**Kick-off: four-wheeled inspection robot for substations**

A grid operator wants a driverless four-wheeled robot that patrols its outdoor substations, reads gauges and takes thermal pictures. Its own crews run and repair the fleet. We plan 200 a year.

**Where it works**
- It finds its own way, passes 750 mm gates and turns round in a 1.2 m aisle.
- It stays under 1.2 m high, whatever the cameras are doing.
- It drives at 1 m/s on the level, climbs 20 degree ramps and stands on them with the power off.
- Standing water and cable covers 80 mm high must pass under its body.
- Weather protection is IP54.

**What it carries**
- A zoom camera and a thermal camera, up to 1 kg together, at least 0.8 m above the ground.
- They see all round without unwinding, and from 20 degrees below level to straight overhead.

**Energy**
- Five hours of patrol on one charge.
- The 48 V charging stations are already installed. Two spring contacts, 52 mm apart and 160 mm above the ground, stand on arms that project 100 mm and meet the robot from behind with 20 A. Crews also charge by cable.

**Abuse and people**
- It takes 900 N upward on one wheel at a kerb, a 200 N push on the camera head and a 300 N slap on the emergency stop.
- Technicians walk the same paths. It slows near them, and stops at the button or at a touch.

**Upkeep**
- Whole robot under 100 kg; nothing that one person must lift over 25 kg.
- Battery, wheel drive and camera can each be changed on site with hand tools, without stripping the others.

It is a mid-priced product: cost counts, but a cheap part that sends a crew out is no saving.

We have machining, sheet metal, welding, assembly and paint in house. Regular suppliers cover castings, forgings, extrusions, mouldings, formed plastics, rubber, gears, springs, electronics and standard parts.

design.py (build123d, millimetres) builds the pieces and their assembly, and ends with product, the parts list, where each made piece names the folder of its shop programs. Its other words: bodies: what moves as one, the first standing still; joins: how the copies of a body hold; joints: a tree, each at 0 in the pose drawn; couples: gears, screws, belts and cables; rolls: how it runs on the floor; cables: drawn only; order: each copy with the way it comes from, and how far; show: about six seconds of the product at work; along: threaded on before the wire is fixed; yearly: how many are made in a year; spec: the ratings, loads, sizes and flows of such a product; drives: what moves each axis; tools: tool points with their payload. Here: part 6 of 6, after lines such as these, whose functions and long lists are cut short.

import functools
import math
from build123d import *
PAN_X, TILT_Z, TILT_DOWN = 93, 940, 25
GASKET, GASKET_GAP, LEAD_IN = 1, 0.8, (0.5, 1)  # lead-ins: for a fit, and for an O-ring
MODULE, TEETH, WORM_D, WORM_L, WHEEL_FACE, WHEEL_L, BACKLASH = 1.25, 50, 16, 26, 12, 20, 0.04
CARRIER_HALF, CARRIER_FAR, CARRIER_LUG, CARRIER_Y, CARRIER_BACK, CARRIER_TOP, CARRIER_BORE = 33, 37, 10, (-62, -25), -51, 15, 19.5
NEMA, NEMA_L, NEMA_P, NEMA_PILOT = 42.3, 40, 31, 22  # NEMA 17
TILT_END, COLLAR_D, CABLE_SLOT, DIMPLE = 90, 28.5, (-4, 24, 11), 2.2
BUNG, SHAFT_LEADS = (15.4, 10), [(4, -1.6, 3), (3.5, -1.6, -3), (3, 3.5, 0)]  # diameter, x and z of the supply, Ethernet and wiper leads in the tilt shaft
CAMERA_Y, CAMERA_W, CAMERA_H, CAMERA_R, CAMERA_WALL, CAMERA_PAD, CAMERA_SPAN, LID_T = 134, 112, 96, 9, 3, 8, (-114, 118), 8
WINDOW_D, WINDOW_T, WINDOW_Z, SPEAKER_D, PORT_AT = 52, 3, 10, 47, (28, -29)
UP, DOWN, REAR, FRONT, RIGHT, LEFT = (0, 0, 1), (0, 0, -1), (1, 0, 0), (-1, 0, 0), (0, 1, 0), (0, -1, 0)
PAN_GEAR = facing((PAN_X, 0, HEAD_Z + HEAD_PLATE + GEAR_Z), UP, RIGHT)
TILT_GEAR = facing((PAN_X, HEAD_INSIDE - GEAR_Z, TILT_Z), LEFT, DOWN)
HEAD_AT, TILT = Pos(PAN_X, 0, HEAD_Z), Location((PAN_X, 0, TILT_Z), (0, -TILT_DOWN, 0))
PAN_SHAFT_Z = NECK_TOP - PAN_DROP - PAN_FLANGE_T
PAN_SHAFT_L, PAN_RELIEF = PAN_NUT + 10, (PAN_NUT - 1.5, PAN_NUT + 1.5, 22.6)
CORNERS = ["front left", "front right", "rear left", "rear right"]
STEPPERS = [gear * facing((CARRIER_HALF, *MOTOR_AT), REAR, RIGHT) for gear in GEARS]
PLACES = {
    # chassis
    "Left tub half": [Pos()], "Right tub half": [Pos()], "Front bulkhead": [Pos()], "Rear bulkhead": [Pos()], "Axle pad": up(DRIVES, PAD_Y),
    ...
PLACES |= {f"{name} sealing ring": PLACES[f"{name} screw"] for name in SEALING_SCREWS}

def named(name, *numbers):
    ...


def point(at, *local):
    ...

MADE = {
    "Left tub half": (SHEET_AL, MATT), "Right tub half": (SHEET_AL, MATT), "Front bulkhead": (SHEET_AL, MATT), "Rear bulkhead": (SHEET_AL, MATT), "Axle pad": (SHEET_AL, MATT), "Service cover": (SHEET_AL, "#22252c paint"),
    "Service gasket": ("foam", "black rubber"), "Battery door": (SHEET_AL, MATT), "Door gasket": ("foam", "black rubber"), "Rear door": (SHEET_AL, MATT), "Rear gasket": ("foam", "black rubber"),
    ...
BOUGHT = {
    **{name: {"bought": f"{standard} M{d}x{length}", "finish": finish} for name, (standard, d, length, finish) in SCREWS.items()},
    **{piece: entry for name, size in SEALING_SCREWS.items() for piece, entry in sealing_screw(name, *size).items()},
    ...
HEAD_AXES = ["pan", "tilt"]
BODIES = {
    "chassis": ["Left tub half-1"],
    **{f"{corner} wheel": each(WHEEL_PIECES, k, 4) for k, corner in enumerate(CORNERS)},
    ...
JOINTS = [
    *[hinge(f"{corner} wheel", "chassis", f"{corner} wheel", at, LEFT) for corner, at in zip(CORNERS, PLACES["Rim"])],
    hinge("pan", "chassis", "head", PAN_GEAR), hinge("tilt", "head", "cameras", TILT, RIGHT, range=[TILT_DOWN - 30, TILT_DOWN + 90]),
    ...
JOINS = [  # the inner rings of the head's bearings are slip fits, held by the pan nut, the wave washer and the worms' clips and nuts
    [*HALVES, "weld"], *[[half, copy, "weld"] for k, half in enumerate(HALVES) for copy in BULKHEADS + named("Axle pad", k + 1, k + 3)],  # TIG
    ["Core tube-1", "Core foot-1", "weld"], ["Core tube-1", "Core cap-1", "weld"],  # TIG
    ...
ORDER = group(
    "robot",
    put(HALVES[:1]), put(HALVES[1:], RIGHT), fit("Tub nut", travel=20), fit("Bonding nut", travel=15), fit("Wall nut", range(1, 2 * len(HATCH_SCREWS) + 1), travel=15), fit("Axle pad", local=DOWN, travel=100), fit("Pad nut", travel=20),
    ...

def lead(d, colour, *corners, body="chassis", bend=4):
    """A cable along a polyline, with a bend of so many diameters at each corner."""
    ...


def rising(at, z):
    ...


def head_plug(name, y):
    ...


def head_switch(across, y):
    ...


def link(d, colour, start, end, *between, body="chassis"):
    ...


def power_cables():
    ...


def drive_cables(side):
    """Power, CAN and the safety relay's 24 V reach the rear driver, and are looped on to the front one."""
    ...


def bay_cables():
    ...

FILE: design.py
def head_cables():
    top, pan, tilt = PAN_SHAFT_Z + PAN_SHAFT_L + 14.1, point(STEPPERS[0], 0, 0, -NEMA_L), point(STEPPERS[1], 0, NEMA / 2, 6 - NEMA_L)
    pan_reader, tilt_reader = point(PAN_GEAR, -12, -35, CARRIER_TOP + 1.5), point(TILT_GEAR, 0, -33, CARRIER_TOP + 3)
    return [link(3, "grey", head_plug("slip ring", -14), rising((PAN_X, -1.6, top), top + 13), (72, -20, top + 13), body="head"),
            link(3, "blue", head_switch(0, 14), rising((PAN_X, 1.6, top), top + 14), (PAN_X + 28, 1.6, 960), (PAN_X + 28, 1.6, top + 14), body="head"),
            link(2.5, "orange", head_plug("switch", -47), head_switch(9, 30), (29, -47, 900), (29, -47, 966), (72, -20, 988), (125, 10, 988), body="head"),
            link(3, "red", head_plug("pan motor", -50), [pan, (pan[0], -50, pan[2])], (pan[0], -50, 848), body="head"),
            link(3, "red", head_plug("tilt motor", -54), [tilt, (tilt[0], -54, tilt[2])], body="head"),
            link(2.5, "green", head_plug("pan encoder", -47), [pan_reader, (pan_reader[0], -47, pan_reader[2] + 3)], (pan_reader[0], -47, 856), body="head"),
            link(2.5, "green", head_plug("tilt encoder", -22), [tilt_reader, (tilt_reader[0], -16, tilt_reader[2])], (60, -22, 896), body="head")]


def camera_cables(side):
    """From the head board, in a loop to the tilt shaft's slot, and along the shaft to the camera."""
    k, name = (side + 1) // 2, ("left camera", "right camera")[side > 0]
    back, y = CAMERA_SPAN[0] + LID_T + (102, 80)[k], side * CAMERA_Y

    def tilted(d, colour, *corners):
        return lead(d, colour, *[point(TILT, *p) for p in corners], body="cameras", bend=3)

    def through_shaft(n, colour, fixed, slot, *end):
        """Its plug, of 1.25 mm pitch, passes slot and bore before the bung goes in."""
        d, x, z = SHAFT_LEADS[n]
        loop, moving = lead(d, colour, *fixed, body="head"), tilted(d, colour, (x, slot, 20), (x, slot, z), (x, side * 105, z), *end)
        return {**loop, "through": loop["through"] + moving["through"]}

    def from_board(plug, slot, lane):
        return [*head_plug(plug, -40 - lane), (16 + lane, -47, 900), (16 + lane, -47, 980 - lane), (72, slot, 992)]

    outer, inner = CABLE_SLOT[0] + 5.5 * side, CABLE_SLOT[0] + 1.75 * side
    high, low = SHAFT_LEADS[0][2], SHAFT_LEADS[1][2]
    leads = [through_shaft(0, "grey", from_board(name, outer, 3 * side), outer, (40, side * 105, high), (40, y + side * 6, high), (back, y + side * 6, high)),
             through_shaft(1, "blue", [*head_switch(4.5 * side, 25 + 2 * side), (140, inner, 995), (105, inner, 995)], inner, (30, side * 105, low), (30, y, low), (back, y, low))]
    ports = [[(CAMERA_SPAN[0] - GASKET_GAP + deep, y + way * PORT_AT[0], PORT_AT[1]), (22, y + way * PORT_AT[0], PORT_AT[1]), (22, y + way * 15, -8), (back, y + way * 15, -8)] for way, deep in zip((-1, 1), ((42, 30), (30, 24))[k])]
    if side < 0:
        leads += [through_shaft(2, "black", from_board("wiper", CABLE_SLOT[0], 8), CABLE_SLOT[0], (46, -112, -14), (46, *ports[0][1][1:]), ports.pop(0)[0])]
    else:
        ports += [[(CAMERA_SPAN[1] - WINDOW_T - 18, y, 16), (back, y, 16)]]
    return [*leads, *[tilted(2.5, "black", *way) for way in ports]]


# Rails, all from the 48 V 35 Ah battery through its drawer connector, the main switch and the fuse block:
#   48 V 40 A   Contactor-1, then Contactor-2 -> the four motor drivers (10 A, 25 A peak; 4 mm2); each feeds its motor (1.5 mm2), and its brake and encoder on a second cable.
#               Contactor-2 closes 0.5 s after Contactor-1, once the precharge resistor across it has filled the drivers' capacitors at 1.1 A
#   24 V 6 A    Converter 24 V -> controller board: fans, head and tail lamps, the safety relay, and 2 A through the slip ring to the head board,
#               which feeds the head's switch and both cameras; these feed lamps, microphone and speaker
#   24 V, safe  the safety relay's four contacts: Contactor-1's coil; Contactor-2's coil; the drivers' safe-torque-off and brake inputs (1.2 A); and 2 A by controller board
#               and a way of its own in the slip ring to the head board's two A4988 (1.2 A a phase) and the wiper's DRV8871 bridge (0.3 A), which runs it both ways;
#               the wiper's potentiometer, on the board's 5 V and the same lead of five cores, turns it at 65 degrees and parks it at 0, after a stop too
#   12 V 8 A    Converter 12 V -> computer, looped on to radio and lidar
#   5 V 3 A     Converter 5 V -> Ethernet switch and inertial sensor; each board makes its own 5 V, for the ultrasonic and drop sensors and for the head's encoders
# Charging, 55 V 20 A on 4 mm2: contacts -> Charge diode-1, and the 30 A socket -> Charge diode-2, each with its own 25 A fuse -> battery, ahead of the main switch. The diodes need no supply,
#   so a flat battery is charged too; each inlet is dead while the other charges, and the main switch cuts off every load. The controller board measures the dock's voltage.
# Stop: each of the relay's two channels runs through the stop junction, the stop button and the four brakes' switches in series, so it drops, and can't be reset, while a brake is freed by its lever.
#   Each bumper's two edges are one chain on an input of its own, with one 8k2 resistor at its far end. Any of these opens all four contacts of the safety relay: all seven drives lose their supply,
#   and the spring brakes close (35 N m a wheel; the drivers brake with no more). Only the reset button closes it again, through both contactors' mirror contacts.
# Obstacles: lidar and ultrasonic sensors slow the robot to 0.1 m/s at 0.6 m, and from that speed an edge stops it in 6 mm. The controller board watches echoes and wheel speeds apart from the computer,
#   and takes away the relay's enable if the robot comes within 0.3 m any faster: from 1.18 m/s it needs 0.22 m, with 0.11 s of delay.
# The cores that run together, plus with minus, are drawn as one lead, without its plugs and ties
# CAN: computer, controller board, drivers, battery. RS-485: controller board, head board, ultrasonic and drop sensors.
# Ethernet: computer, radio and lidar on the tray's switch; one link through the slip ring to the head's switch, and from there one to each camera.
CABLES = [*power_cables(), *drive_cables(-1), *drive_cables(1), *bay_cables(), *head_cables(), *camera_cables(-1), *camera_cables(1)]

product = {
    "name": "Four-wheeled substation inspection robot", "yearly": 200,
    "pieces": {**{name: {"folder": name.lower().replace(" ", "_"), "material": material, "finish": finish} for name, (material, finish) in MADE.items()}, **BOUGHT},
    "bodies": BODIES, "joins": JOINS, "joints": JOINTS,
    "couples": [couple for n, axis in enumerate(HEAD_AXES, 1) for couple in (  # the worms run in grease
        {"follows": f"{axis} worm", "drive": axis, "ratio": TEETH, "between": [f"Worm-{n}", f"Worm wheel-{n}"]},
        {"follows": f"{axis} rotor", "drive": f"{axis} worm", "between": [f"Motor pulley-{n}", f"Worm pulley-{n}"], "belt": f"Belt-{n}"})],
    "rolls": {"along": list(FRONT), "wheels": [[f"{corner} wheel", tyre] for corner, tyre in zip(CORNERS, named("Tyre"))]},
    "drives": [
        *[{"joint": f"{corner} wheel", "by": [f"Gearbox-{n}", f"Gearbox output-{n}"], "rated": 29, "peak": 50, "speed": 450, "brake": True} for n, corner in enumerate(CORNERS, 1)],  # 0.64 N m x 50 at 92 %
        {"joint": "pan", "by": ["Stepper-1", "Stepper shaft-1"], "rated": 5, "peak": 10, "speed": 60},  # 0.15 N m at speed and 0.25 at the start, x 2 x 50 at 40 %; the worms lock themselves
        {"joint": "tilt", "by": ["Stepper-2", "Stepper shaft-2"], "rated": 6, "peak": 10, "speed": 30},
        {"joint": "wiper", "by": ["Wiper drive-1", "Wiper arm-1"], "rated": 0.1, "peak": 0.2, "speed": 120}],
    "tools": [{"on": "Glass window-1", "at": point(PLACES["Glass window"][0], 0, 0, WINDOW_T), "payload_kg": 1}],
    "cables": CABLES, "order": ORDER,
    "show": [{"move": {"roll": 700, "tilt": TILT_DOWN}, "seconds": 1.5}, {"move": {"pan": 90, "tilt": TILT_DOWN + 45}, "seconds": 1.5}, {"move": {"wiper": 65}, "seconds": 0.5}, {"move": {"wiper": 0}, "seconds": 0.5},
             {"move": {"pan": -60, "tilt": TILT_DOWN + 80}, "seconds": 2}, {"move": {"roll": 0, "pan": 0, "tilt": 0}, "seconds": 2}],
    "spec": {"size": [890, 680, 1035], "grams": 80000, "volts": 48, "watts": 280, "ip": 54, "run_hours": 5,
             "loads": [{"on": "Rim-1", "newtons": 900, "way": list(UP)}, {"on": "Head frame-1", "newtons": 200, "way": list(REAR)}, {"on": "Stop collar-1", "newtons": 300, "way": list(DOWN)}]},  # a kerb, a push, a slap
}
